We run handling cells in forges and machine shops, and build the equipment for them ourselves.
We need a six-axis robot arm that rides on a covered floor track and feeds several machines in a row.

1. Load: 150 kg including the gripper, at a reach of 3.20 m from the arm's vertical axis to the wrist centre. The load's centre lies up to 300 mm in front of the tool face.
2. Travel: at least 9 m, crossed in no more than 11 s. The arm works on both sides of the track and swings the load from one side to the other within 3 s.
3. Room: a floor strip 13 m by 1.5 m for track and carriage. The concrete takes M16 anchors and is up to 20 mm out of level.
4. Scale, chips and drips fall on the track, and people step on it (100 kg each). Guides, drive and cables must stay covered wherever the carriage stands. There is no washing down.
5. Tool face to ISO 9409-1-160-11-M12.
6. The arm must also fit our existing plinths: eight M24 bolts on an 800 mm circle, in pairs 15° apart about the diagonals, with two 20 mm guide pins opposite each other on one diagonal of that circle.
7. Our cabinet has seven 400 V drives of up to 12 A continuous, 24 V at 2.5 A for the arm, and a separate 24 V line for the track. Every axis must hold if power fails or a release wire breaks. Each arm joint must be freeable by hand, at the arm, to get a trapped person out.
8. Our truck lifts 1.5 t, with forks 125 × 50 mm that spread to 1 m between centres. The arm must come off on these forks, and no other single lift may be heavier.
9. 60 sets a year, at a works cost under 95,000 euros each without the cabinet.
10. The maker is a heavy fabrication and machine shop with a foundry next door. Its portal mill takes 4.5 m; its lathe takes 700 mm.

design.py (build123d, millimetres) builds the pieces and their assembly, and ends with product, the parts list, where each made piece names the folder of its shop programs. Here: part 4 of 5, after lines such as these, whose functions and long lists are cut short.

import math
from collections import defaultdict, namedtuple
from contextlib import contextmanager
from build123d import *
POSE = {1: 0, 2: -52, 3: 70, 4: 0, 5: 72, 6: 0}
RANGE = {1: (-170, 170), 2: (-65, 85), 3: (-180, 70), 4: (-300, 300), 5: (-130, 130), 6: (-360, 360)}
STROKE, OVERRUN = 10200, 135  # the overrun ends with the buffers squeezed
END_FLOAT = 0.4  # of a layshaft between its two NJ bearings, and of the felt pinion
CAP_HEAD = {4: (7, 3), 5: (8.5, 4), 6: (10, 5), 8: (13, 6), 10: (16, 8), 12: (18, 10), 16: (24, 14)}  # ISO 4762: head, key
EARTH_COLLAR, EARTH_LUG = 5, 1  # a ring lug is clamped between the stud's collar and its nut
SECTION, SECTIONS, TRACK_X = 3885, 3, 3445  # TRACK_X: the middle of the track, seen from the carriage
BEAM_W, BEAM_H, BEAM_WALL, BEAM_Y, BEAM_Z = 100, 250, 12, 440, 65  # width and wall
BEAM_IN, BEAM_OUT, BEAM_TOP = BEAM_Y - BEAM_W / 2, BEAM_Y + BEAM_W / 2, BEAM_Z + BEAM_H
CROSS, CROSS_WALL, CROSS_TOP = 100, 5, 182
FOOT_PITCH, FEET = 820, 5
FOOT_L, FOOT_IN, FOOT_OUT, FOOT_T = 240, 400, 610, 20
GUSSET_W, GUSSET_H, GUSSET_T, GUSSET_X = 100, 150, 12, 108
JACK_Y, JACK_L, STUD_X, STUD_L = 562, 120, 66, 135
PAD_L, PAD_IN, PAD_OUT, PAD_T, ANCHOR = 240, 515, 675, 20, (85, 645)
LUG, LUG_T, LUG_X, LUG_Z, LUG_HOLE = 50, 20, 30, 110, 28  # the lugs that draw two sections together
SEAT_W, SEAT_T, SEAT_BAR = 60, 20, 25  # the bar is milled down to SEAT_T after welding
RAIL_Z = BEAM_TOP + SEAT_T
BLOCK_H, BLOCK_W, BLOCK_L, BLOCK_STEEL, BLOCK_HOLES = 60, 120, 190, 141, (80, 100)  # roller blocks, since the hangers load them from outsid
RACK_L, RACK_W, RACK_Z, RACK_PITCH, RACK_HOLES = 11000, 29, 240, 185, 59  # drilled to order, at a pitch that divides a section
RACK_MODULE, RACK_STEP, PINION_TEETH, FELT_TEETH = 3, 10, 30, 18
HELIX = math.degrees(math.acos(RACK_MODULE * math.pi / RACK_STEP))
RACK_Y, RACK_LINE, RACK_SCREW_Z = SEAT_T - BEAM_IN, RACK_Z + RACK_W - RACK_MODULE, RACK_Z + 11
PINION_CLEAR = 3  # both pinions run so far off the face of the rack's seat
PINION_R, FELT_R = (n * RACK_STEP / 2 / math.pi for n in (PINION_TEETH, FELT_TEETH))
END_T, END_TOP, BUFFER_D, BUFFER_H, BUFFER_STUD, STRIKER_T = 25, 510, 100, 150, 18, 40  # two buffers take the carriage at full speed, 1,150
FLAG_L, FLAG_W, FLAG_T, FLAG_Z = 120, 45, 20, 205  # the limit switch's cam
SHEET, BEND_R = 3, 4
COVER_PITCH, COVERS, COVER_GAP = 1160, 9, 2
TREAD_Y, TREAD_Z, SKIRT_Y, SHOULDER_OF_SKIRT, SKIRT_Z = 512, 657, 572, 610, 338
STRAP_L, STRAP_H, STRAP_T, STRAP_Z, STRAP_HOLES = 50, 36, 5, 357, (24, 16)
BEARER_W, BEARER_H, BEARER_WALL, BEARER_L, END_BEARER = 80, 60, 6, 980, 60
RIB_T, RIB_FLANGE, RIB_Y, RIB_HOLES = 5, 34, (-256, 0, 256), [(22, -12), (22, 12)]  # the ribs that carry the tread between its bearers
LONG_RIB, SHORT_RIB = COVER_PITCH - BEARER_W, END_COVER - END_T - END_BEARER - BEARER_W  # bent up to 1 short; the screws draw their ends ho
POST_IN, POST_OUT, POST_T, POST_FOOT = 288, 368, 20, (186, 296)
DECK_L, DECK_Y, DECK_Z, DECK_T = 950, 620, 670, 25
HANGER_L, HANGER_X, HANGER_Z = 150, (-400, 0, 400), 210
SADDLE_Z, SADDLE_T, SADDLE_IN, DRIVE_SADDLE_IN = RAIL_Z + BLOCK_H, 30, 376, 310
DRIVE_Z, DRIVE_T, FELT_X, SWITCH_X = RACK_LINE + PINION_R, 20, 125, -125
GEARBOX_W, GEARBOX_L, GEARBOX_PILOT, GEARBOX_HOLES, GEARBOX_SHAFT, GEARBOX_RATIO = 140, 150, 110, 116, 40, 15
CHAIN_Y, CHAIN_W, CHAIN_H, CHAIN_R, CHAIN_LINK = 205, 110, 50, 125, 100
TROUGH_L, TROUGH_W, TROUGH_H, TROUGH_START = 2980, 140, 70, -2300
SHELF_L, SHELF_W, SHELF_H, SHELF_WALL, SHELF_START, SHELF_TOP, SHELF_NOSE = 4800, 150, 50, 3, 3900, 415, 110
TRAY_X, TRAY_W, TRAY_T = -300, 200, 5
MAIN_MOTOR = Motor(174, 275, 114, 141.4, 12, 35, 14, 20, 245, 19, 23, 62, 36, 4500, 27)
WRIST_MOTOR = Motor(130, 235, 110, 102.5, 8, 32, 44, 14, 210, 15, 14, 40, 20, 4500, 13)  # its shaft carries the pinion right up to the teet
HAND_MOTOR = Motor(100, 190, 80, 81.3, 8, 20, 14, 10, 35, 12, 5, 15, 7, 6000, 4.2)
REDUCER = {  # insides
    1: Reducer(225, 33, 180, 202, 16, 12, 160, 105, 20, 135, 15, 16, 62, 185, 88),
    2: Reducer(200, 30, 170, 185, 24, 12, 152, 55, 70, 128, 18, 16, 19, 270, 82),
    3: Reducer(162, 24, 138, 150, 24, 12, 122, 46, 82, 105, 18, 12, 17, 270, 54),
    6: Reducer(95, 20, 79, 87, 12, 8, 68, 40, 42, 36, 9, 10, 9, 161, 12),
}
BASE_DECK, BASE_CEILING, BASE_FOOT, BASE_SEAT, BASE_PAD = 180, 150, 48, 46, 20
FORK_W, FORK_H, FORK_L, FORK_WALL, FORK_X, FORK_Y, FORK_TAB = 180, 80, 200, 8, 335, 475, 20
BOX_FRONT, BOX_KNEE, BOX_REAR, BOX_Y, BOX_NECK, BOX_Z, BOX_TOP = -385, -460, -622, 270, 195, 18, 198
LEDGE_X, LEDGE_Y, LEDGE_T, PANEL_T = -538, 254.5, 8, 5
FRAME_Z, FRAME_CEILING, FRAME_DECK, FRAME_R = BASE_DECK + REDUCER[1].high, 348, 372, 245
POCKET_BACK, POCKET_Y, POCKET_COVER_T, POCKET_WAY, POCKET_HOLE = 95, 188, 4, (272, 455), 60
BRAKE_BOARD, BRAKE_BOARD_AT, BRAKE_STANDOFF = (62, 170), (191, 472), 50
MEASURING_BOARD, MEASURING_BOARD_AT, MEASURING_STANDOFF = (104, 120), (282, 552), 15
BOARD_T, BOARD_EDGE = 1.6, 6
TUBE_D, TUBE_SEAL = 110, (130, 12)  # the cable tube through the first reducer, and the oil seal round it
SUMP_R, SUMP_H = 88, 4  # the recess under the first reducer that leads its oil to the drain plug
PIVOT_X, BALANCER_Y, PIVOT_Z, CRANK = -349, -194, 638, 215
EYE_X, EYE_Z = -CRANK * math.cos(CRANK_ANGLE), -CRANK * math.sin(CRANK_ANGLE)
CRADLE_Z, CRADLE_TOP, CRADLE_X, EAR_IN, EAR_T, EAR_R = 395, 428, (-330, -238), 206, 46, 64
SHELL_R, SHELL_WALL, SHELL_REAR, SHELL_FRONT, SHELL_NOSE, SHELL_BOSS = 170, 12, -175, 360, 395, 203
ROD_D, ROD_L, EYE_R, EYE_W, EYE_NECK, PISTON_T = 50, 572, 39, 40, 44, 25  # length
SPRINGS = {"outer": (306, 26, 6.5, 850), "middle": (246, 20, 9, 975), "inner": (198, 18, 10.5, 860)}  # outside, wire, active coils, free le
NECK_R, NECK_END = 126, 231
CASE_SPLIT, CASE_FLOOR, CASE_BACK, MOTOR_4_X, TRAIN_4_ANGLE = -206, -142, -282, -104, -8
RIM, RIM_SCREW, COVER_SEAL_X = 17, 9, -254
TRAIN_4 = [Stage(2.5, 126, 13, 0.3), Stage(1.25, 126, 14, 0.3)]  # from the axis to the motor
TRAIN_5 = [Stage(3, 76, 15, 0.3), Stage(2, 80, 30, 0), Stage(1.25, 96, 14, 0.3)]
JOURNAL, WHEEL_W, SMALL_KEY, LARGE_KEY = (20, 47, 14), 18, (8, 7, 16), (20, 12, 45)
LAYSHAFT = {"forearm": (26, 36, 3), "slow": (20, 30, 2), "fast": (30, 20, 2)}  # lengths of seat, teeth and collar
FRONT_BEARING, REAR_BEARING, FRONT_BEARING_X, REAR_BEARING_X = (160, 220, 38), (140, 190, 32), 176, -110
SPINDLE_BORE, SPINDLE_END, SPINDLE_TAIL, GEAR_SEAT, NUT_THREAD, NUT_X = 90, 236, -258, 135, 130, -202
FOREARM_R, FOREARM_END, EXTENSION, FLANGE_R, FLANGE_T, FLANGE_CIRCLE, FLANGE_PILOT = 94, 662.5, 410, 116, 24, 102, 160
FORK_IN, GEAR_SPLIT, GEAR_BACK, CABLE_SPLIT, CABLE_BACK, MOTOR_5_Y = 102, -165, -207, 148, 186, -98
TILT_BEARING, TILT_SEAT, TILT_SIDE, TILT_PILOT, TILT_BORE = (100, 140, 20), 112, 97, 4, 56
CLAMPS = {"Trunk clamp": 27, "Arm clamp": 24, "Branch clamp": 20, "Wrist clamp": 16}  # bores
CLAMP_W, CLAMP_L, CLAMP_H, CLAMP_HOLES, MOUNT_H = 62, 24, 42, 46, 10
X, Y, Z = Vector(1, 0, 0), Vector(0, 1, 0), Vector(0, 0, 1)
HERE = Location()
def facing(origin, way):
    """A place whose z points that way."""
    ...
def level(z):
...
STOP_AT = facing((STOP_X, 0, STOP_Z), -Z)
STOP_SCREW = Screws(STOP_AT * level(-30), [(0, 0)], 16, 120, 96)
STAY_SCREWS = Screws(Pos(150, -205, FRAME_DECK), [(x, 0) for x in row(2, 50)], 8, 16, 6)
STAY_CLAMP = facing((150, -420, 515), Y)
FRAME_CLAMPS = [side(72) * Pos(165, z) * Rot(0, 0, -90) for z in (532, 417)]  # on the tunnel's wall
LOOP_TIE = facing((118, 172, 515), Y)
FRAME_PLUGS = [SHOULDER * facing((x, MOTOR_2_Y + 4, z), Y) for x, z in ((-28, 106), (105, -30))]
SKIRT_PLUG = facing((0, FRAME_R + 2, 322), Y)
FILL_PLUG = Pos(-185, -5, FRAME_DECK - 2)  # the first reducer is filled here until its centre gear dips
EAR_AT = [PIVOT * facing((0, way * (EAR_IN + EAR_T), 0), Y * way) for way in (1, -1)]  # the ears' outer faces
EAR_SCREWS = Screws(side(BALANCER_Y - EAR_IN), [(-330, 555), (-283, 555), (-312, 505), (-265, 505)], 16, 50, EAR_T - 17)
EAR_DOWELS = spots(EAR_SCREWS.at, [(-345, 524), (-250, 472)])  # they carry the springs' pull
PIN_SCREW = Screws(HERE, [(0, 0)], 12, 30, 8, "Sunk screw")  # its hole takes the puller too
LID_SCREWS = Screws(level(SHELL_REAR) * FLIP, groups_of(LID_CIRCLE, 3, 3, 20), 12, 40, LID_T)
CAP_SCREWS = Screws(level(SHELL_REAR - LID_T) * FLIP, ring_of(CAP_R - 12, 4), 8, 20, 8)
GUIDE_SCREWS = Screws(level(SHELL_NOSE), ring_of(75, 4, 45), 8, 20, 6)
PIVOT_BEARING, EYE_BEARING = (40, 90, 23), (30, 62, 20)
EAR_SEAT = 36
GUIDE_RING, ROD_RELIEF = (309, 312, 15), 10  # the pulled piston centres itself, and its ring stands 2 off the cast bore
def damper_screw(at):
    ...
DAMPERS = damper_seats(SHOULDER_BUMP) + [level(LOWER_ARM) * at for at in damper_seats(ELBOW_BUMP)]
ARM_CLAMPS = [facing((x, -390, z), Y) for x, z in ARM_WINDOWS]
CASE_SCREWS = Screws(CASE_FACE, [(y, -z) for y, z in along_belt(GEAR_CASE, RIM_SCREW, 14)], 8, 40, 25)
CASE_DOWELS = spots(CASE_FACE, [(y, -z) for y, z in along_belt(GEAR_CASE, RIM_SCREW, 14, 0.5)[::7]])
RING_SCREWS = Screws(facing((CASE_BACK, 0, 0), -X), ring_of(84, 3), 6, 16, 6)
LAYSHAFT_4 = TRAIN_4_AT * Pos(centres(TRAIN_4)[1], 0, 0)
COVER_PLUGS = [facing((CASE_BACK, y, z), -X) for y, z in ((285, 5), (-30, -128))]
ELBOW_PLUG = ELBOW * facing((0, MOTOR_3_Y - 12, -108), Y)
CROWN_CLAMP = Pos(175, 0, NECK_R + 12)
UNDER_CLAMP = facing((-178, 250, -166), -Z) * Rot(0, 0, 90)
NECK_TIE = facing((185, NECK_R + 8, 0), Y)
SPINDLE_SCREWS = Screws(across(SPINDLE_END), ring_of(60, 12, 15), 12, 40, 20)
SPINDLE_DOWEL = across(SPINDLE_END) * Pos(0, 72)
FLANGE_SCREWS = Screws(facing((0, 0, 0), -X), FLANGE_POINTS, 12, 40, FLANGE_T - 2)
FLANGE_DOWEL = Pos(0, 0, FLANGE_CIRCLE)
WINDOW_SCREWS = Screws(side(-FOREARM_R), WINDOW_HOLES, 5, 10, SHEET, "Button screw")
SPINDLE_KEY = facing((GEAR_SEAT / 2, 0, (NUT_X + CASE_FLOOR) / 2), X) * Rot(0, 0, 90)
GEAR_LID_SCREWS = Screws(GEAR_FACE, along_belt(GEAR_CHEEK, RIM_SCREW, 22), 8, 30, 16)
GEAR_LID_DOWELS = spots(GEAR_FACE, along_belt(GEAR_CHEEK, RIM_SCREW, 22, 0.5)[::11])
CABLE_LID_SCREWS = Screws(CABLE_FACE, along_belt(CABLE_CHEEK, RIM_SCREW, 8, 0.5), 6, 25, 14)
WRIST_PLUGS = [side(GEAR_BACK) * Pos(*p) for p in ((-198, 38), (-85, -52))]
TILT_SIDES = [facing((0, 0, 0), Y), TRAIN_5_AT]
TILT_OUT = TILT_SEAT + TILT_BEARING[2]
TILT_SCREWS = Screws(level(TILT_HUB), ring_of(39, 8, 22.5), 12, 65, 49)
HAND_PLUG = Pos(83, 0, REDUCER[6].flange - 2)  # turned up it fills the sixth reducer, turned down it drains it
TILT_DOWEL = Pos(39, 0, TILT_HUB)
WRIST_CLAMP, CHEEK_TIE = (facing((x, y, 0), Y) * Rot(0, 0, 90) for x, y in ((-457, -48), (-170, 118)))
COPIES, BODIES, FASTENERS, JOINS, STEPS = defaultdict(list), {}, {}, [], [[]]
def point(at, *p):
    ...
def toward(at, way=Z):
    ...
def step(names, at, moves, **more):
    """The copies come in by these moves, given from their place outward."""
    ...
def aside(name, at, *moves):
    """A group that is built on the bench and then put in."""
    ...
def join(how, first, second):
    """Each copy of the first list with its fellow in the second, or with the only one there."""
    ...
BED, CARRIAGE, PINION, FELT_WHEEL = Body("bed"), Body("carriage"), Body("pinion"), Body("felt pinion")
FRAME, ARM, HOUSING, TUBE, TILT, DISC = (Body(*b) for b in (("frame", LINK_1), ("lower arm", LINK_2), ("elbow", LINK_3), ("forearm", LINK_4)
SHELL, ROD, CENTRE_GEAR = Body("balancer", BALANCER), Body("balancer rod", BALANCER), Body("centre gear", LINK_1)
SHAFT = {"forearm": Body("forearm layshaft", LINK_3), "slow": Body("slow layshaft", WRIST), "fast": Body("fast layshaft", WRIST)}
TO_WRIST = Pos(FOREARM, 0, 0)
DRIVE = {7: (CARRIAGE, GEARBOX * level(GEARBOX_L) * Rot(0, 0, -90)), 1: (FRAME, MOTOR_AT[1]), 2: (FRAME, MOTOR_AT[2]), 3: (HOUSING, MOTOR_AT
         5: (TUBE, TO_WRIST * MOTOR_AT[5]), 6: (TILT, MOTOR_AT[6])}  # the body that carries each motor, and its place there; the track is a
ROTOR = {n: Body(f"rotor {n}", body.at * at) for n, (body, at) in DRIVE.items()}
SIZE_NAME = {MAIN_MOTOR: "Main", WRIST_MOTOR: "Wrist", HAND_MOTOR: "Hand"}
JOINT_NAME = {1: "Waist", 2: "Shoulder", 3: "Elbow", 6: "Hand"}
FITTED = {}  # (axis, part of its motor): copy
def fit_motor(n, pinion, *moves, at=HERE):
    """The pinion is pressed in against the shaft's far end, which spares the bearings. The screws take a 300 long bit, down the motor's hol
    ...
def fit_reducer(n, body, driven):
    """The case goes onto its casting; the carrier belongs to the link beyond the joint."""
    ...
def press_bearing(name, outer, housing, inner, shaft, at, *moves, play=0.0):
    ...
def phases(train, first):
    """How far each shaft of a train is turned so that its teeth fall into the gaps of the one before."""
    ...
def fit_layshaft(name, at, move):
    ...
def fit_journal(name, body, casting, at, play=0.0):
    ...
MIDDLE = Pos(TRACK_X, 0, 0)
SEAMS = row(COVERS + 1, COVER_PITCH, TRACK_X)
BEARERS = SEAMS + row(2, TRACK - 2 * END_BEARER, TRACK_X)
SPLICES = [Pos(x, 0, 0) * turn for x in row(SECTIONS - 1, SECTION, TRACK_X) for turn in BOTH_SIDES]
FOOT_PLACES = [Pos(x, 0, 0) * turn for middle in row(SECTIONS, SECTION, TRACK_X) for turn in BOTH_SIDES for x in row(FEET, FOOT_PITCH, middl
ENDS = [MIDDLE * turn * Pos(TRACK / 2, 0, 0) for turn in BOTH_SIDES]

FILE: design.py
def weld_section(middle):
    def own(places):
        return [at for at in places if abs(at.position.X - middle) < SECTION / 2 + 1]
    sides, feet = [Pos(middle, 0, 0) * turn for turn in BOTH_SIDES], own(FOOT_PLACES)
    beam = Pos(0, BEAM_Y, BEAM_Z + BEAM_H / 2)
    far = BED.put("Side beam", sides[0] * beam)
    members = BED.put("Cross member", [Pos(x, 0, CROSS_TOP - CROSS / 2) * Rot(0, 0, 90) for x in row(FEET, FOOT_PITCH, middle)], X * -50)
    near = BED.put("Side beam", sides[1] * beam, Y * 50)
    beams = far + near
    join("weld", members * 2, beams)
    join("weld", BED.put("Rail seat", [at * Pos(0, BEAM_Y, BEAM_TOP + SEAT_BAR / 2) for at in sides], Z * 50), beams)
    join("weld", BED.put("Rack seat", Pos(middle, SEAT_BAR / 2 - BEAM_IN, RACK_SCREW_Z), Z * 150), near)
    plates = BED.put("Foot plate", [at * level(BEAM_Z - FOOT_T) for at in feet], Z * -50)
    gussets = BED.put("Gusset", [at * across(x - GUSSET_T / 2) * Pos(BEAM_OUT, BEAM_Z) for at in feet for x in (-GUSSET_X, GUSSET_X)], X * 150)
    join("weld", plates, beams)
    join("weld", gussets, beams)
    join("weld", gussets, plates)
    for k in range(2):
        join("weld", BED.put("Draw lug", own([at * across(x - LUG_T / 2) * Pos(BEAM_OUT, LUG_Z) for at in SPLICES[k::2] for x in (-LUG_X, LUG_X)]), X * 150), beams[k:k + 1])
    join("weld", BED.put("End plate", own(ENDS), X * 50) * 2, beams)
    join("weld", BED.put("Switch cam", own([Pos(x, FLAG_W / 2 - BEAM_IN, FLAG_Z) for x in row(2, STROKE + FLAG_L + 30, TRACK_X + SWITCH_X)]), Y * 40, Z * 200), near)
    stations = own([Pos(x, 0, 0) for x in BEARERS])
    posts = BED.put("Cover post", stations, Z * 200)
    join("weld", posts, far)
    join("weld", BED.put("Cover bearer", [at * level(TREAD_Z - SHEET - BEARER_H / 2) * Rot(0, 0, 90) for at in stations], Z * 50), posts)
    return members

def build_bed():
    BED.put("Floor pad", FOOT_PLACES)
    studs = [at * Pos(x, JACK_Y, 0) for at in FOOT_PLACES for x in (-STUD_X, STUD_X)]
    BED.put("Foot stud", [at * level(STUD_L + 1) for at in studs], Z * 30)
    members = []
    for k, middle in enumerate(row(SECTIONS, SECTION, TRACK_X)):
        with aside(f"section {k + 1}", HERE, Z * 700):
            members += weld_section(middle)
            BED.fasten("Hexagon bolt", 20, JACK_L, [at * Pos(0, JACK_Y, PAD_T + JACK_L) for at in FOOT_PLACES[2 * FEET * k:2 * FEET * (k + 1)]])
    BED.put("Foot nut", [at * level(BEAM_Z) for at in studs], Z * 80)
    lug_faces = [at * facing((LUG_X + LUG_T / 2, BEAM_OUT + LUG_HOLE, LUG_Z), X) for at in SPLICES]
    BED.fasten("Hexagon bolt", 16, 100, lug_faces)
    BED.put("Draw nut", [at * level(-2 * LUG_X - LUG_T) * FLIP for at in lug_faces], Z * 30)
    BED.put("Splice plate", [at * SPLICE_SCREWS.at for at in SPLICES], Z * 200)
    BED.screw(SPLICE_SCREWS, SPLICES)
    for k in range(2):
        start = TROUGH_START + k * TROUGH_L
        under = [name for name, at in zip(members, COPIES["Cross member"]) if start < at.position.X < start + TROUGH_L]
        join("weld", under[-3:], BED.put("Trough", Pos(start, CHAIN_Y, CROSS_TOP), Z * 300, Y * -1000))
    BED.put("Inlet bracket", HERE, Z * 500)
    BED.screw(INLET_SCREWS)
    for name, (_, d) in INLET_SOCKETS.items():
        fit_socket(BED, f"Socket M{d}", d, inlet(name))
    BED.put("Energy chain", in_place="threaded")
    BED.screw(CHAIN_SCREWS)
    BED.put("Tie mount", TROUGH_TIE, Z * 30)
    BED.screw(TROUGH_TIE_SCREW, HERE, Z * 20)
    BED.put("Lock nut M5", TROUGH_NUTS, Z * 20)
    fit_earth(BED, BED_EARTH, "Trough-2")
    shelf = BED.put("Chain shelf", Pos(SHELF_START + SHELF_L / 2, POST_IN - SHELF_W / 2, SHELF_TOP - SHELF_H / 2), Y * -1000)
    join("weld", [f"Cover post-{k}" for k, at in enumerate(COPIES["Cover post"], 1) if 0 < at.position.X - SHELF_START < SHELF_L], shelf)
    join("weld", BED.put("Shelf nose", Pos(SHELF_START, POST_IN - SHELF_W / 2, SHELF_TOP), Y * -1000), shelf)
    BED.put("Rack", MIDDLE, Y * 5, Z * 250, Y * -400)
    BED.screw(RACK_SCREWS, MIDDLE, Z * 12, Y * -200, Z * -500)
    for turn in BOTH_SIDES:
        blocks = CARRIAGE.carry("Guide block", [turn * Pos(x, BEAM_Y, RAIL_Z) for x in HANGER_X])
        step(BED.carry("Rail", MIDDLE * turn * Pos(0, BEAM_Y, RAIL_Z)) + blocks, turn, (Z * 150, Y * 350))
        heads = RAIL_SCREWS.heads(MIDDLE * turn)
        hidden = [any(abs(at.position.X - x) < (BLOCK_L + CAP_HEAD[RAIL_SCREWS.m][0]) / 2 for x in HANGER_X) for at in heads]
        for covered, more in ((False, {}), (True, {"aside": {block: [200, 0, 0] for block in blocks}})):
            BED.fasten(RAIL_SCREWS.kind, RAIL_SCREWS.m, RAIL_SCREWS.length, [at for at, under in zip(heads, hidden) if under == covered], Z * 60, Y * 350, **more)
    BED.put("Buffer", [at * facing((0, y, z), -X) for at in ENDS for y, z in BUFFERS], Z * 20)


def fit_earth(body, at, sheet, *moves):
    join("weld", body.put("Earth stud", at, Z * 30, *moves), [sheet])
    body.put("Lock nut M6", at * level(EARTH_COLLAR + EARTH_LUG), Z * 30, *moves)


def fit_socket(body, piece, d, at, *round_about, wall=SHEET):
    body.put(piece, at, Z * 50)
    body.put(f"Socket nut M{d}", at * level(-wall) * FLIP, Z * 45, *round_about, Y * -500)


def in_mesh(x, r):
    """A pinion over the rack, turned so that a tooth stands in the nearest gap."""
    gap = TRACK_X + PINION_CLEAR * math.tan(math.radians(HELIX))
    return facing((x, RACK_Y + PINION_CLEAR + RACK_W / 2, RACK_LINE + r), Y) * Rot(0, 0, 90 - math.degrees((gap - x) % RACK_STEP / r))


def fit_saddle(piece, turn, *moves):
    with aside(piece.lower(), HERE, *moves):
        saddle = CARRIAGE.put(piece, turn)
        join("weld", CARRIAGE.put("Striker", [turn * Pos(x, *BUFFERS[1]) for x in row(2, DECK_L + STRIKER_T)], Z * 120), saddle)


def build_carriage():
    between_bearers = Z * 60, X * -35, Z * 500
    with aside("track drive", HERE, *between_bearers):
        CARRIAGE.put("Drive plate")
        step(CARRIAGE.carry("Track gearbox housing", GEARBOX) + PINION.carry("Track gearbox output", GEARBOX), GEARBOX, [Z * 80])
        CARRIAGE.screw_from_around(GEARBOX_SCREWS, GEARBOX)
        join("press", PINION.put("Rack pinion", in_mesh(0, PINION_R), Z * -40), ["Track gearbox output-1"])
        fit_motor(7, "Track gearbox sun", Z * 100)
        axle = CARRIAGE.put("Lubricator", FELT, Z * 450)
        FELT_WHEEL.put("Felt pinion", in_mesh(FELT_X, FELT_R), Z * -40)
        join("snap", CARRIAGE.put("Felt pinion clip", FELT * level(RACK_Y + PINION_CLEAR + DRIVE_SADDLE_IN - END_FLOAT) * FLIP, X * -25), axle)
        fit_saddle("Drive saddle", TURN, Z * 50)
        CARRIAGE.screw(DRIVE_SCREWS, TURN)
    CARRIAGE.put("Limit switch", SWITCH, Z * 100, Y * -500)
    fit_saddle("Far saddle", HERE, *between_bearers)
    CARRIAGE.screw(BLOCK_SCREWS, BOTH_SIDES)
    CARRIAGE.put("Hanger", HANGERS, Y * 200)
    CARRIAGE.screw(LEG_SCREWS, HANGERS)
    CARRIAGE.put("Cable tray", HERE, Z * 70, X * 300, Z * 300)
    CARRIAGE.screw(TRAY_SCREWS)
    CARRIAGE.put("Chain bracket", HERE, Z * 80, X * 300, Z * 300)
    CARRIAGE.screw(TOW_SCREWS, HERE, Z * 70, X * 300, Z * 300)
    fit_mounts(CARRIAGE, TRAY_TIES)
    fit_mounts(CARRIAGE, RISER_TIES, X * 150)


def fit_mounts(body, places, *moves):
    body.put("Tie mount", places, Z * 30, *moves)
    body.screw(mount_screw(HERE), places, Z * 20, *moves)


def fit_clamps(body, piece, places, *moves):
    body.put(piece, places, *moves)
    body.screw(clamp_screws(HERE), places)


def close_track():
    for piece, length, middles in (("Tread rib", LONG_RIB, row(COVERS, COVER_PITCH, TRACK_X)), ("End rib", SHORT_RIB, row(2, COVERS * COVER_PITCH + SHORT_RIB + BEARER_W, TRACK_X))):
        places = [Pos(x, y, TREAD_Z - SHEET - BEARER_H / 2) for x in middles for y in RIB_Y]
        BED.put(piece, places, Z * 200)
        for way in (1, -1):
            BED.screw(rib_screws(length, way), places, Y * 100 * way)
    first = min(SEAMS, key=lambda x: abs(x + COVER_PITCH / 2))
    BED.put("Tread cover", Pos(first, 0, 0), X * -COVER_PITCH, Z * 400)
    for x in SEAMS[:-1]:
        if x != first:
            BED.put("Tread cover", Pos(x, 0, 0), Z * 400)
    BED.put("End cover", [MIDDLE * turn * Pos(COVERS * COVER_PITCH / 2, 0, 0) for turn in BOTH_SIDES], Z * 400)
    BED.screw(TREAD_SCREWS, [Pos(x, 0, 0) for x in BEARERS])
    seams = [Pos(x, 0, 0) * turn for turn in BOTH_SIDES for x in SEAMS]
    BED.put("Seam strap", [at * STRAP_SCREWS.at * level(-STRAP_T) for at in seams], Y * 50, Z * 150)
    BED.screw(STRAP_SCREWS, seams)
    BED.put("End cap", ENDS, X * 50)
    BED.screw(END_CAP_SCREWS, ENDS)
    CARRIAGE.put("Deck", HERE, Z * 50)
    CARRIAGE.screw(DECK_SCREWS, HANGERS)
    riser = CARRIAGE.put("Riser", HERE, Z * 50)
    CARRIAGE.screw(RISER_SCREWS)
    join("press", CARRIAGE.put("Guide pin", spots(ARM_BASE * level(-24), GUIDE_PINS), Z * 30), riser)


def close_carriage():
    CARRIAGE.put("Side sheet", BOTH_SIDES, Y * 100)
    CARRIAGE.screw(SIDE_SCREWS, HANGERS)
    CARRIAGE.screw(EDGE_SCREWS, HANGERS)
    for way, x in ((1, DECK_L / 2), (-1, -DECK_L / 2 - SHEET)):
        CARRIAGE.put("End trim", [turn * Pos(x, 0, 0) for turn in BOTH_SIDES], X * 30 * way)
        CARRIAGE.screw(trim_screws(way), [turn * Pos(way * HANGER_X[-1], 0, 0) for turn in BOTH_SIDES])


# ---------------------------------------------------------------- the arm
def build_waist():
    with aside("waist", HERE, Z * 100):
        FRAME.put("Frame")
        fit_reducer(1, FRAME, CARRIAGE)
        FRAME.put("Stop pin", STOP_AT, Z * 250)
        FRAME.screw(STOP_SCREW)
        with aside("base", ARM_BASE, Z * -150):
            base = CARRIAGE.put("Base", ARM_BASE)
            join("press", CARRIAGE.put("Waist seal", ARM_BASE * level(BASE_DECK - SUMP_H - TUBE_SEAL[1] - 1), Z * 100), base)
            CARRIAGE.put("Small oil plug", ARM_BASE * DRAIN_PLUG, Z * 20)
        CARRIAGE.screw(OUTPUT_SCREWS[1], ARM_BASE * OUTPUT_AT[1])
        fit_clamps(CARRIAGE, "Trunk clamp", [ARM_BASE * BASE_CLAMP], Z * 120)
        FRAME.put("Cable tube", level(FRAME_DECK), Z * 260, X * -500)
        FRAME.screw(TUBE_SCREWS)
    outward = [Rot(0, 0, 45 + 90 * (k // 2)) for k in range(len(BASE_BOLTS.points))]
    CARRIAGE.put("Base washer", [at * turn for at, turn in zip(BASE_BOLTS.places(ARM_BASE, BASE_SEAT), outward)], Z * 20, X * 400)
    CARRIAGE.fasten(BASE_BOLTS.kind, BASE_BOLTS.m, BASE_BOLTS.length, [at * turn for at, turn in zip(BASE_BOLTS.heads(ARM_BASE), outward)], X * 400)
    for k, ((a, b), turn) in enumerate(zip(QUARTERS, (HERE, TURN * FLIP, TURN, FLIP))):
        with aside(f"fork pocket {k + 1}", ARM_BASE, Y * 400 * b):
            tab = CARRIAGE.put("Fork tab", ARM_BASE * level(BASE_FOOT + FORK_TAB / 2) * turn)
            join("weld", CARRIAGE.put("Fork pocket", ARM_BASE * Pos(a * FORK_X, b * FORK_Y, BASE_FOOT + FORK_TAB + FORK_H / 2), Z * 50), tab)
    CARRIAGE.screw_from_around(FORK_SCREWS, ARM_BASE, FORK_H + 10)
    with aside("connector box", ARM_BASE, X * -300):
        wall = CARRIAGE.put("Box wall", ARM_BASE)
        join("weld", CARRIAGE.put("Box floor", ARM_BASE, Z * -50) + CARRIAGE.put("Box panel", ARM_BASE, X * -50), wall)
        join("weld", CARRIAGE.put("Box ledge", [ARM_BASE * Pos(LEDGE_X, y, BOX_TOP - LEDGE_T / 2) for y in row(2, 2 * LEDGE_Y)], Z * 50), wall)
        CARRIAGE.put("Blanking plate", [ARM_BASE * at for at in BLANKS], Z * 20)
        CARRIAGE.screw(BLANK_SCREWS, [ARM_BASE * at for at in BLANKS])
        CARRIAGE.put("Power socket", ARM_BASE * POWER_AT, Z * 70)
        CARRIAGE.screw(POWER_SCREWS, ARM_BASE)
        fit_socket(CARRIAGE, "Signal socket", 22, ARM_BASE * SIGNAL_AT, X * -20, wall=PANEL_T)
        fit_earth(CARRIAGE, ARM_BASE * BOX_EARTH, "Box floor-1", Z * 200)
        CARRIAGE.put("Edge guard", ARM_BASE, Z * -20)
    CARRIAGE.screw(BOX_SCREWS, ARM_BASE)
    fit_motor(1, "Waist reducer input gear", Z * 700)
    FRAME.put("Large oil plug", FRAME_PLUGS + [SKIRT_PLUG, FILL_PLUG], Z * 20)
    for piece, at, drop in zip(("Trunk clamp", "Branch clamp"), FRAME_CLAMPS, (60, -55)):
        fit_clamps(FRAME, piece, [at], Z * 50, X * drop, Z * 300)
    fit_mounts(FRAME, [LOOP_TIE])
    FRAME.put("Harness stay", HERE, Y * -300)
    FRAME.screw(STAY_SCREWS)
    fit_clamps(FRAME, "Arm clamp", [STAY_CLAMP], X * 500)
    for name, size, at, high in (("Brake", BRAKE_BOARD, BRAKE_BOARD_AT, BRAKE_STANDOFF), ("Measuring", MEASURING_BOARD, MEASURING_BOARD_AT, MEASURING_STANDOFF)):
        wall = in_pocket(POCKET_BACK, *at)
        FRAME.put(f"Standoff M4x{high}", spots(wall, board_holes(size)), Z * 100)
        FRAME.put(f"{name} board", wall * level(high), Z * 300)
        FRAME.screw(Screws(wall * level(high), board_holes(size), 4, 8, BOARD_T, "Button screw"))


def build_shoulder():
    fit_reducer(2, FRAME, ARM)
    with aside("lower arm", LINK_2, Y * -400):
        ARM.put("Lower arm")
        ARM.put("Damper", DAMPERS, Z * 200)
        ARM.screw(damper_screw(HERE), DAMPERS)
        fit_clamps(ARM, "Arm clamp", ARM_CLAMPS, Z * 320)
    ARM.screw(OUTPUT_SCREWS[2], OUTPUT_AT[2])
    fit_motor(2, "Shoulder reducer input gear", Z * 200)


def build_balancer():
    cradle = FRAME.put("Cradle", HERE, X * -500)
    FRAME.screw(CRADLE_SCREWS, HERE, Z * 100, X * -300)
    eye = level(PULL.length)
    with aside("balancer", BALANCER, Z * -1000):
        shell = SHELL.put("Balancer shell")
        guide = SHELL.put("Rod guide", level(SHELL_NOSE), Z * 50)
        SHELL.screw(GUIDE_SCREWS)
        join("press", SHELL.put("Rod bush", level(SHELL_NOSE - 45), Z * 70), guide)
        for name in SPRINGS:
            SHELL.put(f"{name.capitalize()} spring", level(PISTON_Z), Z * -600)
        with aside("piston", BALANCER, Z * -200):  # a press holds it against the springs until the eye is pinned
            ROD.put("Piston", level(PISTON_Z))
            ROD.put("Guide ring", level(PISTON_Z - (PISTON_T + GUIDE_RING[2]) / 2), in_place="wound")
        ROD.put("Piston rod", level(PISTON_Z), Z * 500)
        ROD.fasten("Hexagon bolt", 24, 65, level(PISTON_Z - PISTON_T) * FLIP)
        ROD.put("Rod eye", eye, Z * 50)
        press_bearing("Eye bearing", ROD, ["Rod eye-1"], ARM, ["Eye pin-1"], BALANCER * eye * across(-EYE_BEARING[2] / 2), Z * 250)
        flanks = [eye * facing((way * EYE_BEARING[2] / 2, 0, 0), X * way) for way in (1, -1)]
        join("press", ROD.put("Eye seal", [at * level(9) * FLIP for at in flanks], Z * -250), ["Rod eye-1"])
        ARM.put("Eye spacer", [LINK_2.inverse() * BALANCER * at for at in flanks], Z * 250)
        SHELL.put("Balancer lid", HERE, Z * -50)
        SHELL.screw(LID_SCREWS)
    join("press", FRAME.put("Ear dowel", [at * level(-22) for at in EAR_DOWELS], Z * 40), cradle)
    ears = cradle + FRAME.put("Cradle ear", HERE, Y * -200)
    FRAME.screw(EAR_SCREWS)
    for ear, at in zip(ears, EAR_AT):
        pin = SHELL.put("Trunnion pin", BALANCER.inverse() * LINK_1 * at * level(SHELL_BOSS - EAR_IN - EAR_T), Z * 100)
        join("press", pin, shell)
        join("press", FRAME.put("Trunnion seal", at * level(1 - EAR_T), Z * 60), [ear])
        press_bearing("Trunnion bearing", FRAME, [ear], SHELL, pin, LINK_1 * at * level(-EAR_SEAT), Z * 50)
        outer_face = BALANCER.inverse() * LINK_1 * at * level(PIVOT_BEARING[2] - EAR_SEAT)
        SHELL.put("Pin washer", outer_face, Z * 30)
        SHELL.screw(PIN_SCREW, outer_face)
        join("press", FRAME.put("Sealing cap", at, Z * 20), [ear])
    join("press", ARM.put("Eye pin", side(BALANCER_Y) * Pos(EYE_X, EYE_Z), Z * 320), ["Lower arm-1"])
    SHELL.put("Lid cap", CAP_SCREWS.at, Z * 30)  # it shuts the hole that the press works through
    SHELL.screw(CAP_SCREWS)


def build_elbow():
    housing, cover, spindle = ["Elbow housing-1"], ["Gear cover-1"], ["Spindle-1"]
    turns = phases(TRAIN_4, TRAIN_4_ANGLE)
    with aside("elbow", LINK_3, Y * 700):
        HOUSING.put("Elbow housing")
        fit_reducer(3, HOUSING, ARM)
        press_bearing("Front spindle bearing", HOUSING, housing, TUBE, spindle, LINK_3 * across(FRONT_BEARING_X), Z * 70)
        join("press", HOUSING.put("Front spindle seal", across(NECK_END - 1) * FLIP, Z * -30), housing)
        TUBE.put("Spindle", across(0), Z * 520)
        press_bearing("Rear spindle bearing", HOUSING, housing, TUBE, spindle, LINK_3 * across(REAR_BEARING_X - REAR_BEARING[2]), Z * -170)
        fit_journal("forearm", HOUSING, housing, LAYSHAFT_4 * level(-CASE_FLOOR - JOURNAL[2]))
        fit_layshaft("forearm", LAYSHAFT_4 * level(-CASE_FLOOR) * Rot(0, 0, turns[1]), Z * 120)
        TUBE.put("Large key", across(0) * SPINDLE_KEY * level(-key_depth(LARGE_KEY)), Z * 10, X * -130)
        TUBE.put("Forearm gear", TRAIN_4_AT * level(-CASE_FLOOR) * Rot(0, 0, turns[0]), Z * 130)
        fit_journal("forearm", HOUSING, cover, LAYSHAFT_4 * level(sum(LAYSHAFT["forearm"]) - CASE_FLOOR), END_FLOAT)
        TUBE.put("Shaft nut", facing((NUT_X, 0, 0), -X), Z * 70)
        join("press", HOUSING.dowel(CASE_DOWELS), housing)
        with aside("gear cover", LINK_3, X * -80):
            HOUSING.put("Gear cover")
            join("press", HOUSING.put("Rear spindle seal", across(COVER_SEAL_X), Z * 60), cover)
            HOUSING.put("Large oil plug", COVER_PLUGS, Z * 20)
        HOUSING.screw(CASE_SCREWS)
        ring = HOUSING.put("Cable ring", RING_SCREWS.at, Z * 40)
        join("press", HOUSING.put("Limiter sleeve", RING_SCREWS.places(), Z * 20), ring)
        HOUSING.screw(RING_SCREWS)
        HOUSING.put("Large oil plug", ELBOW_PLUG, Z * 20)
    ARM.screw(OUTPUT_SCREWS[3], OUTPUT_AT[3])
    fit_motor(3, "Elbow reducer input gear", Z * 520)
    fit_motor(4, "Motor pinion", Z * 420, at=MOTOR_AT[4].inverse() * TRAIN_4_AT * Pos(centres(TRAIN_4)[-1], 0, -MOTOR_4_X) * Rot(0, 0, turns[2]))
    fit_clamps(HOUSING, "Arm clamp", [CROWN_CLAMP], Z * 100)
    fit_clamps(HOUSING, "Wrist clamp", [UNDER_CLAMP], Z * 100)
    fit_mounts(HOUSING, [NECK_TIE])
    join("press", TUBE.dowel(SPINDLE_DOWEL), spindle)
    before = TUBE.put("Forearm", HERE, X * 50)
    TUBE.screw(SPINDLE_SCREWS)
    join("press", TUBE.dowel(FLANGE_DOWEL * across(FOREARM_END) * level(-2)), before)
    before = TUBE.put("Extension", Pos(FOREARM_END, 0, 0), X * 50)
    TUBE.screw_from_around(FLANGE_SCREWS, Pos(FOREARM_END, 0, 0))
    join("press", TUBE.dowel(FLANGE_DOWEL * across(FOREARM_END + EXTENSION) * level(-2)), before)


def build_wrist():
    housing, lid, turns = ["Wrist housing-1"], ["Wrist gear lid-1"], phases(TRAIN_5, -POSE[5])
    slow, fast, motor = (TRAIN_5_AT * Pos(x, 0, 0) * Rot(0, 0, turn) for x, turn in list(zip(centres(TRAIN_5), turns))[1:])
    with aside("wrist", LINK_4, X * 50):
        TUBE.put("Wrist housing", TO_WRIST)
        with aside("tilting unit", WRIST, X * 320):
            tilt = TILT.put("Tilt housing")
            fit_reducer(6, TILT, DISC)
            DISC.put("Tool disc", across(0), Z * 30)
            DISC.screw(OUTPUT_SCREWS[6], OUTPUT_AT[6])
            fit_motor(6, "Hand reducer input gear", Z * 150)
            TILT.put("Small oil plug", HAND_PLUG, Z * 20)
        for at, piece in zip(TILT_SIDES, ("Tilt trunnion", "Tilt gear")):
            join("press", TUBE.put("Tilt seal", TO_WRIST * at * level(FORK_IN), Z * 80), housing)
            press_bearing("Tilt bearing", TUBE, housing, TILT, [piece + "-1"], WRIST * at * level(TILT_SEAT), Z * 70)
        join("press", TILT.put("Dowel 8x20", TRAIN_5_AT * TILT_DOWEL * level(-9), Z * 100), tilt)
        for name, at in (("slow", slow), ("fast", fast)):
            fit_journal(name, TUBE, housing, at * level(TILT_OUT - JOURNAL[2]))
        fit_layshaft("fast", fast * level(TILT_OUT), Z * 120)
        TILT.put("Tilt shim", TILT_SIDES[0] * level(TILT_OUT), Z * 70)
        for at, piece in zip(TILT_SIDES, ("Tilt trunnion", "Tilt gear")):
            TILT.put(piece, at, Z * 120)
            TILT.screw(TILT_SCREWS, at)
        fit_layshaft("slow", slow * level(TILT_OUT + sum(LAYSHAFT["slow"])) * FLIP, Z * -120)
        for name, at in (("slow", slow), ("fast", fast)):
            fit_journal(name, TUBE, lid, at * level(TILT_OUT + sum(LAYSHAFT[name])), END_FLOAT)
        join("press", TUBE.dowel([TO_WRIST * at for at in GEAR_LID_DOWELS]), housing)
        TUBE.put("Wrist gear lid", TO_WRIST, Y * -60)
        TUBE.screw(GEAR_LID_SCREWS, TO_WRIST)
        TUBE.put("Small oil plug", [TO_WRIST * at for at in WRIST_PLUGS], Z * 20)
        fit_clamps(TUBE, "Wrist clamp", [TO_WRIST * WRIST_CLAMP], Z * 5, Y * -40, Z * 250)
        fit_mounts(TUBE, [TO_WRIST * CHEEK_TIE])
        fit_motor(5, "Motor pinion", Z * 330, at=MOTOR_AT[5].inverse() * motor * level(-MOTOR_5_Y))
    TUBE.screw_from_around(FLANGE_SCREWS, Pos(FOREARM_END + EXTENSION, 0, 0))


def close_arm():
    """What goes on once the harness is laid."""
    TUBE.put("Wrist cable lid", TO_WRIST, Y * 60)
    TUBE.screw(CABLE_LID_SCREWS, TO_WRIST)
    for piece, turn in (("Right window cover", HERE), ("Left window cover", FLIP)):
        TUBE.put(piece, turn * WINDOW_SCREWS.at, Z * 50)
        TUBE.screw(WINDOW_SCREWS, turn)
    join("glue", FRAME.put("Pocket grommet", in_pocket(POCKET_BACK, *POCKET_WAY), Z * 200), ["Frame-1"])
    with aside("pocket cover", LINK_1, Y * 200):
        cover = FRAME.put("Pocket cover")
        join("glue", FRAME.put("Button strip", GUARD_SCREWS.at, Z * 50), cover)
        FRAME.put("Button guard", GUARD_SCREWS.at, Z * 20)
        FRAME.screw(GUARD_SCREWS)
    FRAME.screw(POCKET_COVER_SCREWS)
    with aside("battery hatch", LINK_1, Y * 200):
        hatch = FRAME.put("Battery hatch", HATCH_SCREWS.at)
        join("glue", FRAME.put("Battery", HATCH_SCREWS.at, Z * -20), hatch)
    FRAME.screw(HATCH_SCREWS)
    CARRIAGE.put("Box lid", ARM_BASE, X * -300)
    CARRIAGE.screw(BOX_LID_SCREWS, ARM_BASE)


def build():
    for stage in (build_bed, build_carriage, close_track, build_waist, build_shoulder, build_balancer, build_elbow, build_wrist, close_arm, close_carriage):
        stage()


def placed(piece, part):
    return copies(part, COPIES[piece])


# ================================================================ wiring
MOTOR_AMPS = {n: {MAIN_MOTOR: 11, WRIST_MOTOR: 6, HAND_MOTOR: 2.5}[motor] for n, motor in MOTOR.items()}
BRAKE_AMPS = {n: {MAIN_MOTOR: 0.45, WRIST_MOTOR: 0.3, HAND_MOTOR: 0.2}[MOTOR[n]] for n in RANGE}
SUPPLY_AMPS = 2.3
CABINET_LINK = ["+24V", "GND", "RELEASE", "BUS_A", "BUS_B"]
BRAKE_LINK = ["+24V", "GND", "RELEASE", *(f"BRAKE{n}" for n in BRAKE_AMPS)]


def feedback_nets(*axes):
    return [net for n in axes for net in ("EXCITE", "GND", f"SIN{n}", "MID", f"COS{n}", "MID", f"BRAKE{n}", "GND")]


POWER_CORES = {"U": "brown", "V": "black", "W": "grey", "PE": "green-yellow"}
SIGNAL_COLOURS = ["white", "brown", "green", "yellow", "grey", "pink", "blue", "red"]
POWER_PLUG = {MAIN_MOTOR: ("M23 6", 2.5), WRIST_MOTOR: ("M17 4", 1), HAND_MOTOR: ("M17 4", 0.5)}  # and the cores' section
POWER_PINS = {"M23 6": (1, 2, 6, 3), "M17 4": (1, 2, 3, 4)}  # U, V, W and the leading earth contact
FEEDBACK_CORE = 0.14
JACKET_END = (-130, 134.5)  # x and y in the cable cheek of the wrist
EARTH_WIRE = "2.5 mm2 green-yellow"
LIMIT_NETS = ["LIMIT_24V", "LIMIT", "LIMIT_0V"]  # pins 1 to 3 of a normally closed switch, IEC 60947-5-2

def cable(section, start, end, cores, first=(1, 1), kind="robot"):
    """Cores (net, colour, amps) on pins that count up from first at its two ends, or that are listed there."""
    pins = [pin if isinstance(pin, tuple) else range(pin, pin + len(cores)) for pin in first]
    return {"kind": f"{len(cores)}x{section} screened {kind} cable", "from": start, "to": end,
            "cores": [[net, str(a), str(b), colour, amps] for (net, colour, amps), a, b in zip(cores, *pins)]}


def power_cores(*axes):
    return [(net + str(n) * (net != "PE"), colour, MOTOR_AMPS[n] * (net != "PE")) for n in axes for net, colour in POWER_CORES.items()]


def signal_cores(nets, supply=0.05):
    return [(net, colour, supply if net in ("+24V", "GND") or net.startswith("BRAKE") else 0.02) for net, colour in zip(nets, SIGNAL_COLOURS)]


def plug(copy, by, at, **more):
    return {"on": copy, "by": by, "at": point(at), "out": toward(at), **more}


def motor_plugs(n, angled=None):
    """angled: the way the cables leave the plugs, in the motor's frame."""
    (body, at), motor = DRIVE[n], MOTOR[n]
    copy, more = FITTED[n, "housing" if motor is HAND_MOTOR else "cap"], {"exit": toward(body.at * at, angled)} if angled else {}
    return {f"power {n}": plug(copy, POWER_PLUG[motor][0], body.at * at * motor_socket(motor, True), **more), f"feedback {n}": plug(copy, "M12 8", body.at * at * motor_socket(motor, False), keyed=f"label with the axis number {n}", **more)}


def earth_lug(at, way):
    return {"on": copy_at(["Earth stud"], at), "by": "ring M6", "at": point(at, 0, 0, EARTH_COLLAR), "out": toward(at, way), "row": toward(at)}


def copy_at(pieces, at):
    return next(f"{piece}-{k}" for piece in pieces for k, place in enumerate(COPIES[piece], 1) if (place.position - at.position).length < 0.1)


def clamp(at):
    return {"by": copy_at(CLAMPS, at), "at": point(at, 0, 0, CLAMP_H / 2), "along": toward(at, Y)}


def tie(at, bundle):
    return {"tie": copy_at(["Tie mount"], at), "at": point(at, 0, 0, MOUNT_H + bundle / 2), "along": toward(at, Y)}


def run(start, end, frame=HERE, *points, **more):
    return {"via": [start, FREE_LENGTH.get(end, 0), *(point(frame, *p) if isinstance(p, tuple) else p for p in points), end], **({"cover": COVER[end]} if end in COVER else {}), **more}


COVER = dict.fromkeys(("tray", "power socket", "pocket", "tunnel", "arm head"), "ties") | dict.fromkeys(("stay", "arm foot", "crown", "neck", "gear case", "wrist"), "braid")
COVER |= dict.fromkeys(("power 6", "feedback 6"), "sleeve")
FREE_LENGTH = {  # of each run, by the end or hold that it leads to
    "power inlet": 445, "track inlet": 470, "signal inlet": 485, "bed earth": 215, "box earth": 410, "chain end": 5695, "tray": 245, "saddle": 355, "power 7": 545, "feedback 7": 550, "limit": 570, "foot": 650, "head": 200, "arm power": 375, "arm signal": 670,
    "power socket": 405, "signal socket": 460, "frame": 860, "pocket": 295, "tunnel": 225, "stay": 590, "arm foot": 915, "arm head": 255, "crown": 1355, "neck": 270, "gear case": 695, "wrist": 2175,
    "motors": 165, "buttress": 210, "power 1": 270, "feedback 1": 260, "power 2": 385, "feedback 2": 350, "power 3": 275, "feedback 3": 265, "power 4": 385, "feedback 4": 395,
    "power 5": 170, "feedback 5": 170, "cheek": 475, "power 6 jacket": 40, "feedback 6 jacket": 40, "power 6": 230, "feedback 6": 250,
    "axes 1 to 3": 175, "axes 4 to 6": 180, "link": 200, "brake board": 110, "battery": 125,
}


def track_harness():
    inlets = {f"{name} inlet": plug(f"Socket M{INLET_SOCKETS[name][1]}-1", by, inlet(name) * level(-16) * FLIP, fitted_in_place=True) for name, by in (("power", "M40 25"), ("track", "M23 6"), ("signal", "M17 17"))}
    return {
        "name": "Track", "after": copy_at(["Tie mount"], RISER_TIES[-1]),
        "ends": inlets | motor_plugs(7, -Z) | {
            "bed earth": earth_lug(BED_EARTH, -X),
            "limit": plug("Limit switch-1", "M12 4", SWITCH * level(SWITCH_TIP + SWITCH_L)),
            "arm power": plug("Power socket-1", "heavy-duty 32", ARM_BASE * POWER_AT * facing((-18, 0, -34), -X), row=[0, 0, 1], fitted_in_place=True, amps=16, after="@connector box"),
            "arm signal": plug("Signal socket-1", "M12 power 5", ARM_BASE * SIGNAL_AT * facing((0, 11, -30), Y), after="@connector box")},
        "holds": {"trough": tie(TROUGH_TIE, 32), "chain end": {"tie": "Chain bracket-1", "at": [CHAIN_END + 10, CHAIN_Y, CHAIN_Z + 2 * CHAIN_R + 7], "along": [-1, 0, 0]},
                  "tray": tie(TRAY_TIES[0], 27), "saddle": tie(TRAY_TIES[1], 27), "foot": tie(RISER_TIES[0], 27), "head": tie(RISER_TIES[1], 27)},
        "runs": [*(run("trough", end) for end in (*inlets, "bed earth")), run("trough", "chain end", HERE, *((CHAIN_BEND, CHAIN_Y, CHAIN_Z + z) for z in (0, 2 * CHAIN_R)), chain=True, **{"in": "Energy chain-1"}),
                 run("chain end", "tray", HERE, (TRAY_X - 35, CHAIN_Y - 35, 462)), run("tray", "saddle"),
                 run("tray", "power 7", HERE, (-260, -70, 470), (-60, -90, 470)), run("tray", "feedback 7", HERE, (-260, -70, 485), (-60, -90, 485)),
                 run("tray", "limit", HERE, (-250, -90, 460), (-160, -120, 440), (SWITCH_X, -160, 240)),
                 run("saddle", "foot", HERE, (TRAY_X, -430, 450), (TRAY_X, -520, 370), (-250, -540, 275), (-170, -575, 262)), run("foot", "head"),
                 run("head", "arm power", ARM_BASE, (-590, 90, 25), (-588, 20, 100)), run("head", "arm signal", ARM_BASE, (-592, 112, 40), (-592, 40, 170), (-592, -185, 190))],
        "wires": [["PE", "power inlet.25", "bed earth.1", EARTH_WIRE]],
        "cables": [cable(2.5, "power inlet", "arm power", power_cores(1, 2, 3), kind="chain"), cable(1, "power inlet", "arm power", power_cores(4, 5, 6), (13, 13), "chain"),
                   cable(2.5, "track inlet", "power 7", power_cores(7), [POWER_PINS["M23 6"]] * 2, "chain"), cable(1, "signal inlet", "arm signal", signal_cores(CABINET_LINK, SUPPLY_AMPS), kind="chain"),
                   cable(0.25, "signal inlet", "feedback 7", signal_cores([f"TRACK_{net}" for net in feedback_nets(7)]), (6, 1), "chain"),
                   cable(0.25, "signal inlet", "limit", signal_cores(LIMIT_NETS), (14, 1), "chain")]}


def arm_harness():
    angled = {1: -Z, 5: -Z}
    ends = {"power socket": plug("Power socket-1", "heavy-duty 32", ARM_BASE * POWER_AT * level(-60) * FLIP, row=[0, 0, 1], exit=toward(ARM_BASE, Y), fitted_in_place=True, amps=16),
            "signal socket": plug("Signal socket-1", "M12 power 5", ARM_BASE * SIGNAL_AT * level(-42) * FLIP), "box earth": earth_lug(ARM_BASE * BOX_EARTH, Y),
            **{name: {"board": "Measuring board-1", "ref": ref} for name, ref in (("axes 1 to 3", "J1"), ("axes 4 to 6", "J2"), ("link", "J3"))}}
    cables = [cable(0.34, "signal socket", "link", signal_cores(CABINET_LINK, SUPPLY_AMPS))]
    for n in RANGE:
        ends |= motor_plugs(n, angled.get(n))
        cables += [cable(POWER_PLUG[MOTOR[n]][1], "power socket", f"power {n}", power_cores(n), (4 * n - 3, POWER_PINS[POWER_PLUG[MOTOR[n]][0]])),
                   cable(FEEDBACK_CORE, "axes 1 to 3" if n < 4 else "axes 4 to 6", f"feedback {n}", signal_cores(feedback_nets(n), BRAKE_AMPS[n]), ((n - 1) % 3 * 8 + 1, 1))]
    wires = [["PE", "power socket.4", "box earth.1", EARTH_WIRE]]
    # The jackets of motor 6's cables end in the cheek; their fine cores cross axis 5 in sleeves.
    for lead, section, z in zip(cables[-2:], (POWER_PLUG[HAND_MOTOR][1], FEEDBACK_CORE), row(2, 7)):
        socket, end = lead["to"], lead["to"] + " jacket"
        ends[end] = {"by": "strip", "body": TUBE.name, "at": point(WRIST, *JACKET_END, z), "along": toward(WRIST, X)}
        wires += [[net, f"{end}.{pin}", f"{socket}.{pin}", f"{section} mm2 {colour} PTFE flex", amps] for net, _, pin, colour, amps in lead["cores"]]
        lead["to"] = end

    def pair(start, n, frame=HERE, *points):
        return [run(start, f"{kind} {n}", frame, *points) for kind in ("power", "feedback")]
    return {
        "name": "Arm", "after": "@wrist", "ends": ends, "cables": cables, "wires": wires,
        "holds": {"base": clamp(ARM_BASE * BASE_CLAMP), "frame": clamp(LINK_1 * FRAME_CLAMPS[0]), "tunnel": clamp(LINK_1 * FRAME_CLAMPS[1]), "buttress": tie(LINK_1 * LOOP_TIE, 14),
                  "motors": {"at": point(LINK_1, 25, 100, 425), "along": toward(LINK_1, Y)}, "pocket": {"at": point(LINK_1 * in_pocket(POCKET_BACK + 15, *POCKET_WAY)), "along": toward(LINK_1, Y)},
                  "stay": clamp(LINK_1 * STAY_CLAMP), "arm foot": clamp(LINK_2 * ARM_CLAMPS[0]), "arm head": clamp(LINK_2 * ARM_CLAMPS[1]),
                  "crown": clamp(LINK_3 * CROWN_CLAMP), "neck": tie(LINK_3 * NECK_TIE, 24), "gear case": clamp(LINK_3 * UNDER_CLAMP),
                  "wrist": clamp(WRIST * WRIST_CLAMP), "cheek": tie(WRIST * CHEEK_TIE, 13)},
        "runs": [run("base", "power socket", ARM_BASE, (-400, 0, 100)), run("base", "signal socket", ARM_BASE, (-400, -30, 80), (-460, -150, 70)),
                 run("base", "box earth", ARM_BASE, (-400, 25, 85), (-490, 35, 40)),
                 run("base", "frame", LINK_1, (-70, 0, 95), (0, 0, 190), (0, 0, 380), (50, 25, 495)),
                 run("frame", "pocket", LINK_1, (235, 20, 505), (265, 20, 460)), run("frame", "tunnel", LINK_1, (225, 52, 500), (235, 52, 440)), run("tunnel", "motors", LINK_1, (70, 52, 412)),
                 *(run("pocket", end, LINK_1, (x, 172, 510)) for end, x in (("axes 1 to 3", 262), ("axes 4 to 6", 290), ("link", 278))),
                 *pair("motors", 1, LINK_1, (-5, 165, 455)), run("motors", "buttress", LINK_1, (35, 175, 430), (95, 195, 455)), *pair("buttress", 2, LINK_1, (95, 240, 650)),
                 run("frame", "stay", LINK_1, (235, -10, 520), (215, -110, 470), (160, -290, 420)),
                 run("stay", "arm foot", LINK_2, (-20, -380, -40), (40, -368, 150)), run("arm foot", "arm head"),
                 run("arm head", "crown", LINK_2, (20, -368, 1130), (0, -420, 1300), point(LINK_3, 90, -330, 90)), run("crown", "neck", LINK_3, (180, 120, 120)),
                 *pair("neck", 3, LINK_3, (225, 185, -130)), *pair("neck", 4, LINK_3, (215, 215, -130), (170, 255, -225)),
                 run("neck", "gear case", LINK_3, (240, 250, -130), (160, 335, -190), (0, 305, -190)),
                 run("gear case", "wrist", LINK_3, (-320, 200, -165), (-390, 80, -65), (-270, 0, 0), (300, 0, 0), (900, -10, 0)),
                 *pair("wrist", 5, WRIST), run("wrist", "cheek", WRIST, (-420, 20, 50), (-415, 125, 50), (-330, 156, 15)),
                 run("cheek", "power 6 jacket"), run("power 6 jacket", "power 6", WRIST, (-70, 160, 45), (0, 163, 45)),
                 run("cheek", "feedback 6 jacket"), run("feedback 6 jacket", "feedback 6", WRIST, (-70, 160, 55), (10, 163, 55))]}


def harnesses():
    # Supplies, all from the cabinet, whose two-channel stop circuit cuts the drives and opens the release line, which frees the brakes only while it is fed with 24 V:
    #   seven 400 V drives, 11 A rated and 30 A peak for motors 1, 2, 3 and 7, 6 A for 4 and 5, 2.5 A for 6;
    #   24 V at 2.3 A, behind a 2.5 A electronic fuse, for both boards and the arm's six brakes; 24 V of their own for the track's brake and limit switch.
    # Motors 1 to 6: power inlet, Track harness, power socket in the box, Arm harness, power plug.
    # Their resolvers and brakes: feedback plug, Arm harness, measuring board; the brakes go on through Brake link to the brake board's switches.
    # Measuring board: supply, release line and RS-485 through the signal socket and the signal inlet; Battery lead keeps its counters.
    # Motor 7 with its resolver and brake, and the limit switch: Track harness, straight to the track and signal inlets.
    # Earth: a core to every motor, and a stud each in the trough, which is welded to the bed, and in the connector box.
    colours = ["red", "black", *SIGNAL_COLOURS]
    return [track_harness(), arm_harness(),
            {"name": "Brake link", "after": "@wrist", "ends": {"a": {"board": "Measuring board-1", "ref": "J4"}, "brake board": {"board": "Brake board-1", "ref": "J1"}}, "runs": [run("a", "brake board")],
             "wires": [[net, f"a.{k}", f"brake board.{k}", f"AWG22 {colours[k - 1]}", SUPPLY_AMPS if k < 3 else BRAKE_AMPS[1]] for k, net in enumerate(BRAKE_LINK, 1)]},
            {"name": "Battery lead", "after": "@wrist", "runs": [run("board", "battery")],
             "ends": {"board": {"board": "Measuring board-1", "ref": "J5"}, "battery": plug("Battery-1", "lead", LINK_1 * HATCH_SCREWS.at * facing((0, 26, -12), Y))},
             "wires": [[net, f"board.{k}", f"battery.{k}", f"AWG24 {colours[k - 1]}", 0.01] for k, net in enumerate(("BATTERY", "GND"), 1)]}]


# ================================================================ materials and bought parts
ARM_PAINT, TRACK_PAINT, CARRIAGE_PAINT, BLACK_PAINT = "#c9cbcc paint", "#dcdedd paint", "#c4c8c6 paint", "black paint"
STEEL, IRON, ALLOY = "mild steel S235", "ductile iron", "aluminium A356"
MADE = [
    (STEEL, CARRIAGE_PAINT, "Side beam, Cross member, Rail seat, Rack seat, Foot plate, Gusset, Floor pad, Splice plate, Draw lug, End plate, Switch cam, Cover post, Cover bearer, Tread rib, End rib, Trough, Inlet bracket, "
                            "Chain shelf, Shelf nose, Striker, Far saddle, Drive saddle, Drive plate, Cable tray, Riser, Side sheet, End trim"),
    ("structural steel S355", CARRIAGE_PAINT, "Hanger, Deck"),
    (STEEL, TRACK_PAINT, "Tread cover, End cover, End cap, Seam strap"),
    (IRON, ARM_PAINT, "Base, Frame, Cradle, Cradle ear, Balancer shell, Balancer lid, Lower arm, Elbow housing, Forearm, Extension, Tilt housing"),
    (ALLOY, ARM_PAINT, "Gear cover, Wrist housing, Wrist gear lid, Wrist cable lid"),  # the wrist is light, to spare axes 2 and 3
    (STEEL, ARM_PAINT, "Harness stay, Pocket cover, Battery hatch, Lid cap, Rod guide"),
    (STEEL, BLACK_PAINT, "Fork pocket, Button guard"),
    ("structural steel S355", BLACK_PAINT, "Fork tab"),
    (STEEL, "zinc steel", "Box wall, Box panel, Box floor, Box ledge, Box lid, Blanking plate"),
    ("steel C45", "steel", "Stop pin, Piston rod, Piston, Eye spacer, Tilt trunnion, Spindle, Cable tube, Pin washer"),
    ("alloy steel 42CrMo4", "steel", "Rod eye, Eye pin, Trunnion pin"),  # from quenched and tempered bar
    ("steel C45", "blackened steel", "Tool disc"),
    ("case-hardening steel 16MnCr5", "steel", "Forearm gear, Forearm wheel, Slow wheel, Fast wheel, Forearm layshaft, Slow layshaft, Fast layshaft, Motor pinion, Tilt gear"),
    ("acetal (POM)", "#e6e0c8 plastic", "Cable ring"),
]
STANDARD = {"Cap screw": "ISO4762", "Button screw": "ISO7380", "Sunk screw": "ISO10642", "Hexagon bolt": "ISO4017"}
BEARINGS = {"Layshaft bearing": ("cylindrical roller bearing NJ204", JOURNAL), "Trunnion bearing": ("ball bearing 6308", PIVOT_BEARING), "Eye bearing": ("spherical roller bearing 22206 C3", EYE_BEARING),
            "Front spindle bearing": ("taper roller bearing 32932", FRONT_BEARING), "Rear spindle bearing": ("taper roller bearing 32928", REAR_BEARING),
            "Tilt bearing": ("angular contact ball bearing 71920", TILT_BEARING)}
SEALS = {"Waist seal": (TUBE_D, *TUBE_SEAL), "Eye seal": (40, 62, 7), "Trunnion seal": (50, 72, 8), "Front spindle seal": (190, 220, 15), "Rear spindle seal": (110, 130, 12), "Tilt seal": (100, 120, 8)}


def sold(name, material="steel", finish="steel", grams=None, threads=None):
    return {"bought": name, "material": material, "finish": finish, **({"grams": round(grams)} if grams else {}), **({"threads": threads} if threads else {})}


def on_axis(d, z0, z1, male=True, pitch=None):
    return [thread(d, (0, 0, z0), (0, 0, z1), male, pitch)]


def drive_units():
    units = {}
    for motor, size in SIZE_NAME.items():
        name = f"AC servo motor, flange {motor.w}, 400 V, {motor.torque} N m rated, {motor.peak} N m peak, {motor.rpm} rpm, with a 24 V holding brake of {motor.brake} N m and resolver"
        for part, material, finish, share in (("housing", "aluminium", ARM_PAINT, 0.18), ("cap", "aluminium", ARM_PAINT, 0.05), ("stator", "steel", "copper", 0.41), ("rotor", "steel", "steel", 0.22),
                                              ("brake", "steel", "blackened steel", 0.1), ("resolver", "steel", "steel", 0.02), ("bearing", "steel", "steel", 0.01)):
            units[f"{size} motor {part}"] = sold(name, material, finish, 1000 * motor.kg * share)
        units[f"{size} motor O-ring"] = {"bought": f"ORING {motor.pilot + 5}x3"}
    for n, unit in REDUCER.items():
        name, title = f"cycloidal reducer with main bearings and oil seal, {2 * unit.flange} across, {unit.ratio}:1" + ", hollow" * (n == 1), JOINT_NAME[n] + " reducer"
        for part, share in (("case", 0.33), ("carrier", 0.36), ("bearing", 0.02), ("disc", 0.09), ("crank", 0.028 - 0.02 * (n == 1)), ("input gear", 0.006), *[("centre gear", 0.06)] * (n == 1)):
            units[f"{title} {part}"] = sold(name, "steel", ARM_PAINT if part in ("case", "carrier") else "steel", 1000 * unit.kg * share, OUTPUT_SCREWS[n].threads() if part == "carrier" else None)
        units[f"{title} output O-ring"] = {"bought": f"ORING {2 * face_ring_r(unit) - 3:g}x3"}
        if unit.m > 8:
            units[f"{title} O-ring"] = {"bought": f"ORING {2 * unit.body + 2}x3"}
    guide = "profile rail guide, size 45, with three long flange roller blocks, C 116 kN, C0 305 kN, static roll moment 8.2 kN m"
    rack, gearbox = "helical rack and pinion set, module 3, hardened and ground", f"planetary gearbox, size {GEARBOX_W}, {GEARBOX_RATIO}:1"
    return units | {
        "Rail": sold(guide, grams=125000), "Guide block": sold(guide, grams=4600, threads=[thread(12, (*p, BLOCK_H), (*p, BLOCK_H - 22), False) for p in corners(*BLOCK_HOLES)]),
        "Rack": sold(rack, finish="blackened steel", grams=65000), "Rack pinion": sold(rack, grams=1400),
        "Track gearbox housing": sold(gearbox, finish=BLACK_PAINT, grams=11000, threads=motor_screws(MAIN_MOTOR).threads(level(GEARBOX_L))),
        "Track gearbox output": sold(gearbox, grams=5500), "Track gearbox sun": sold(gearbox, grams=300)}
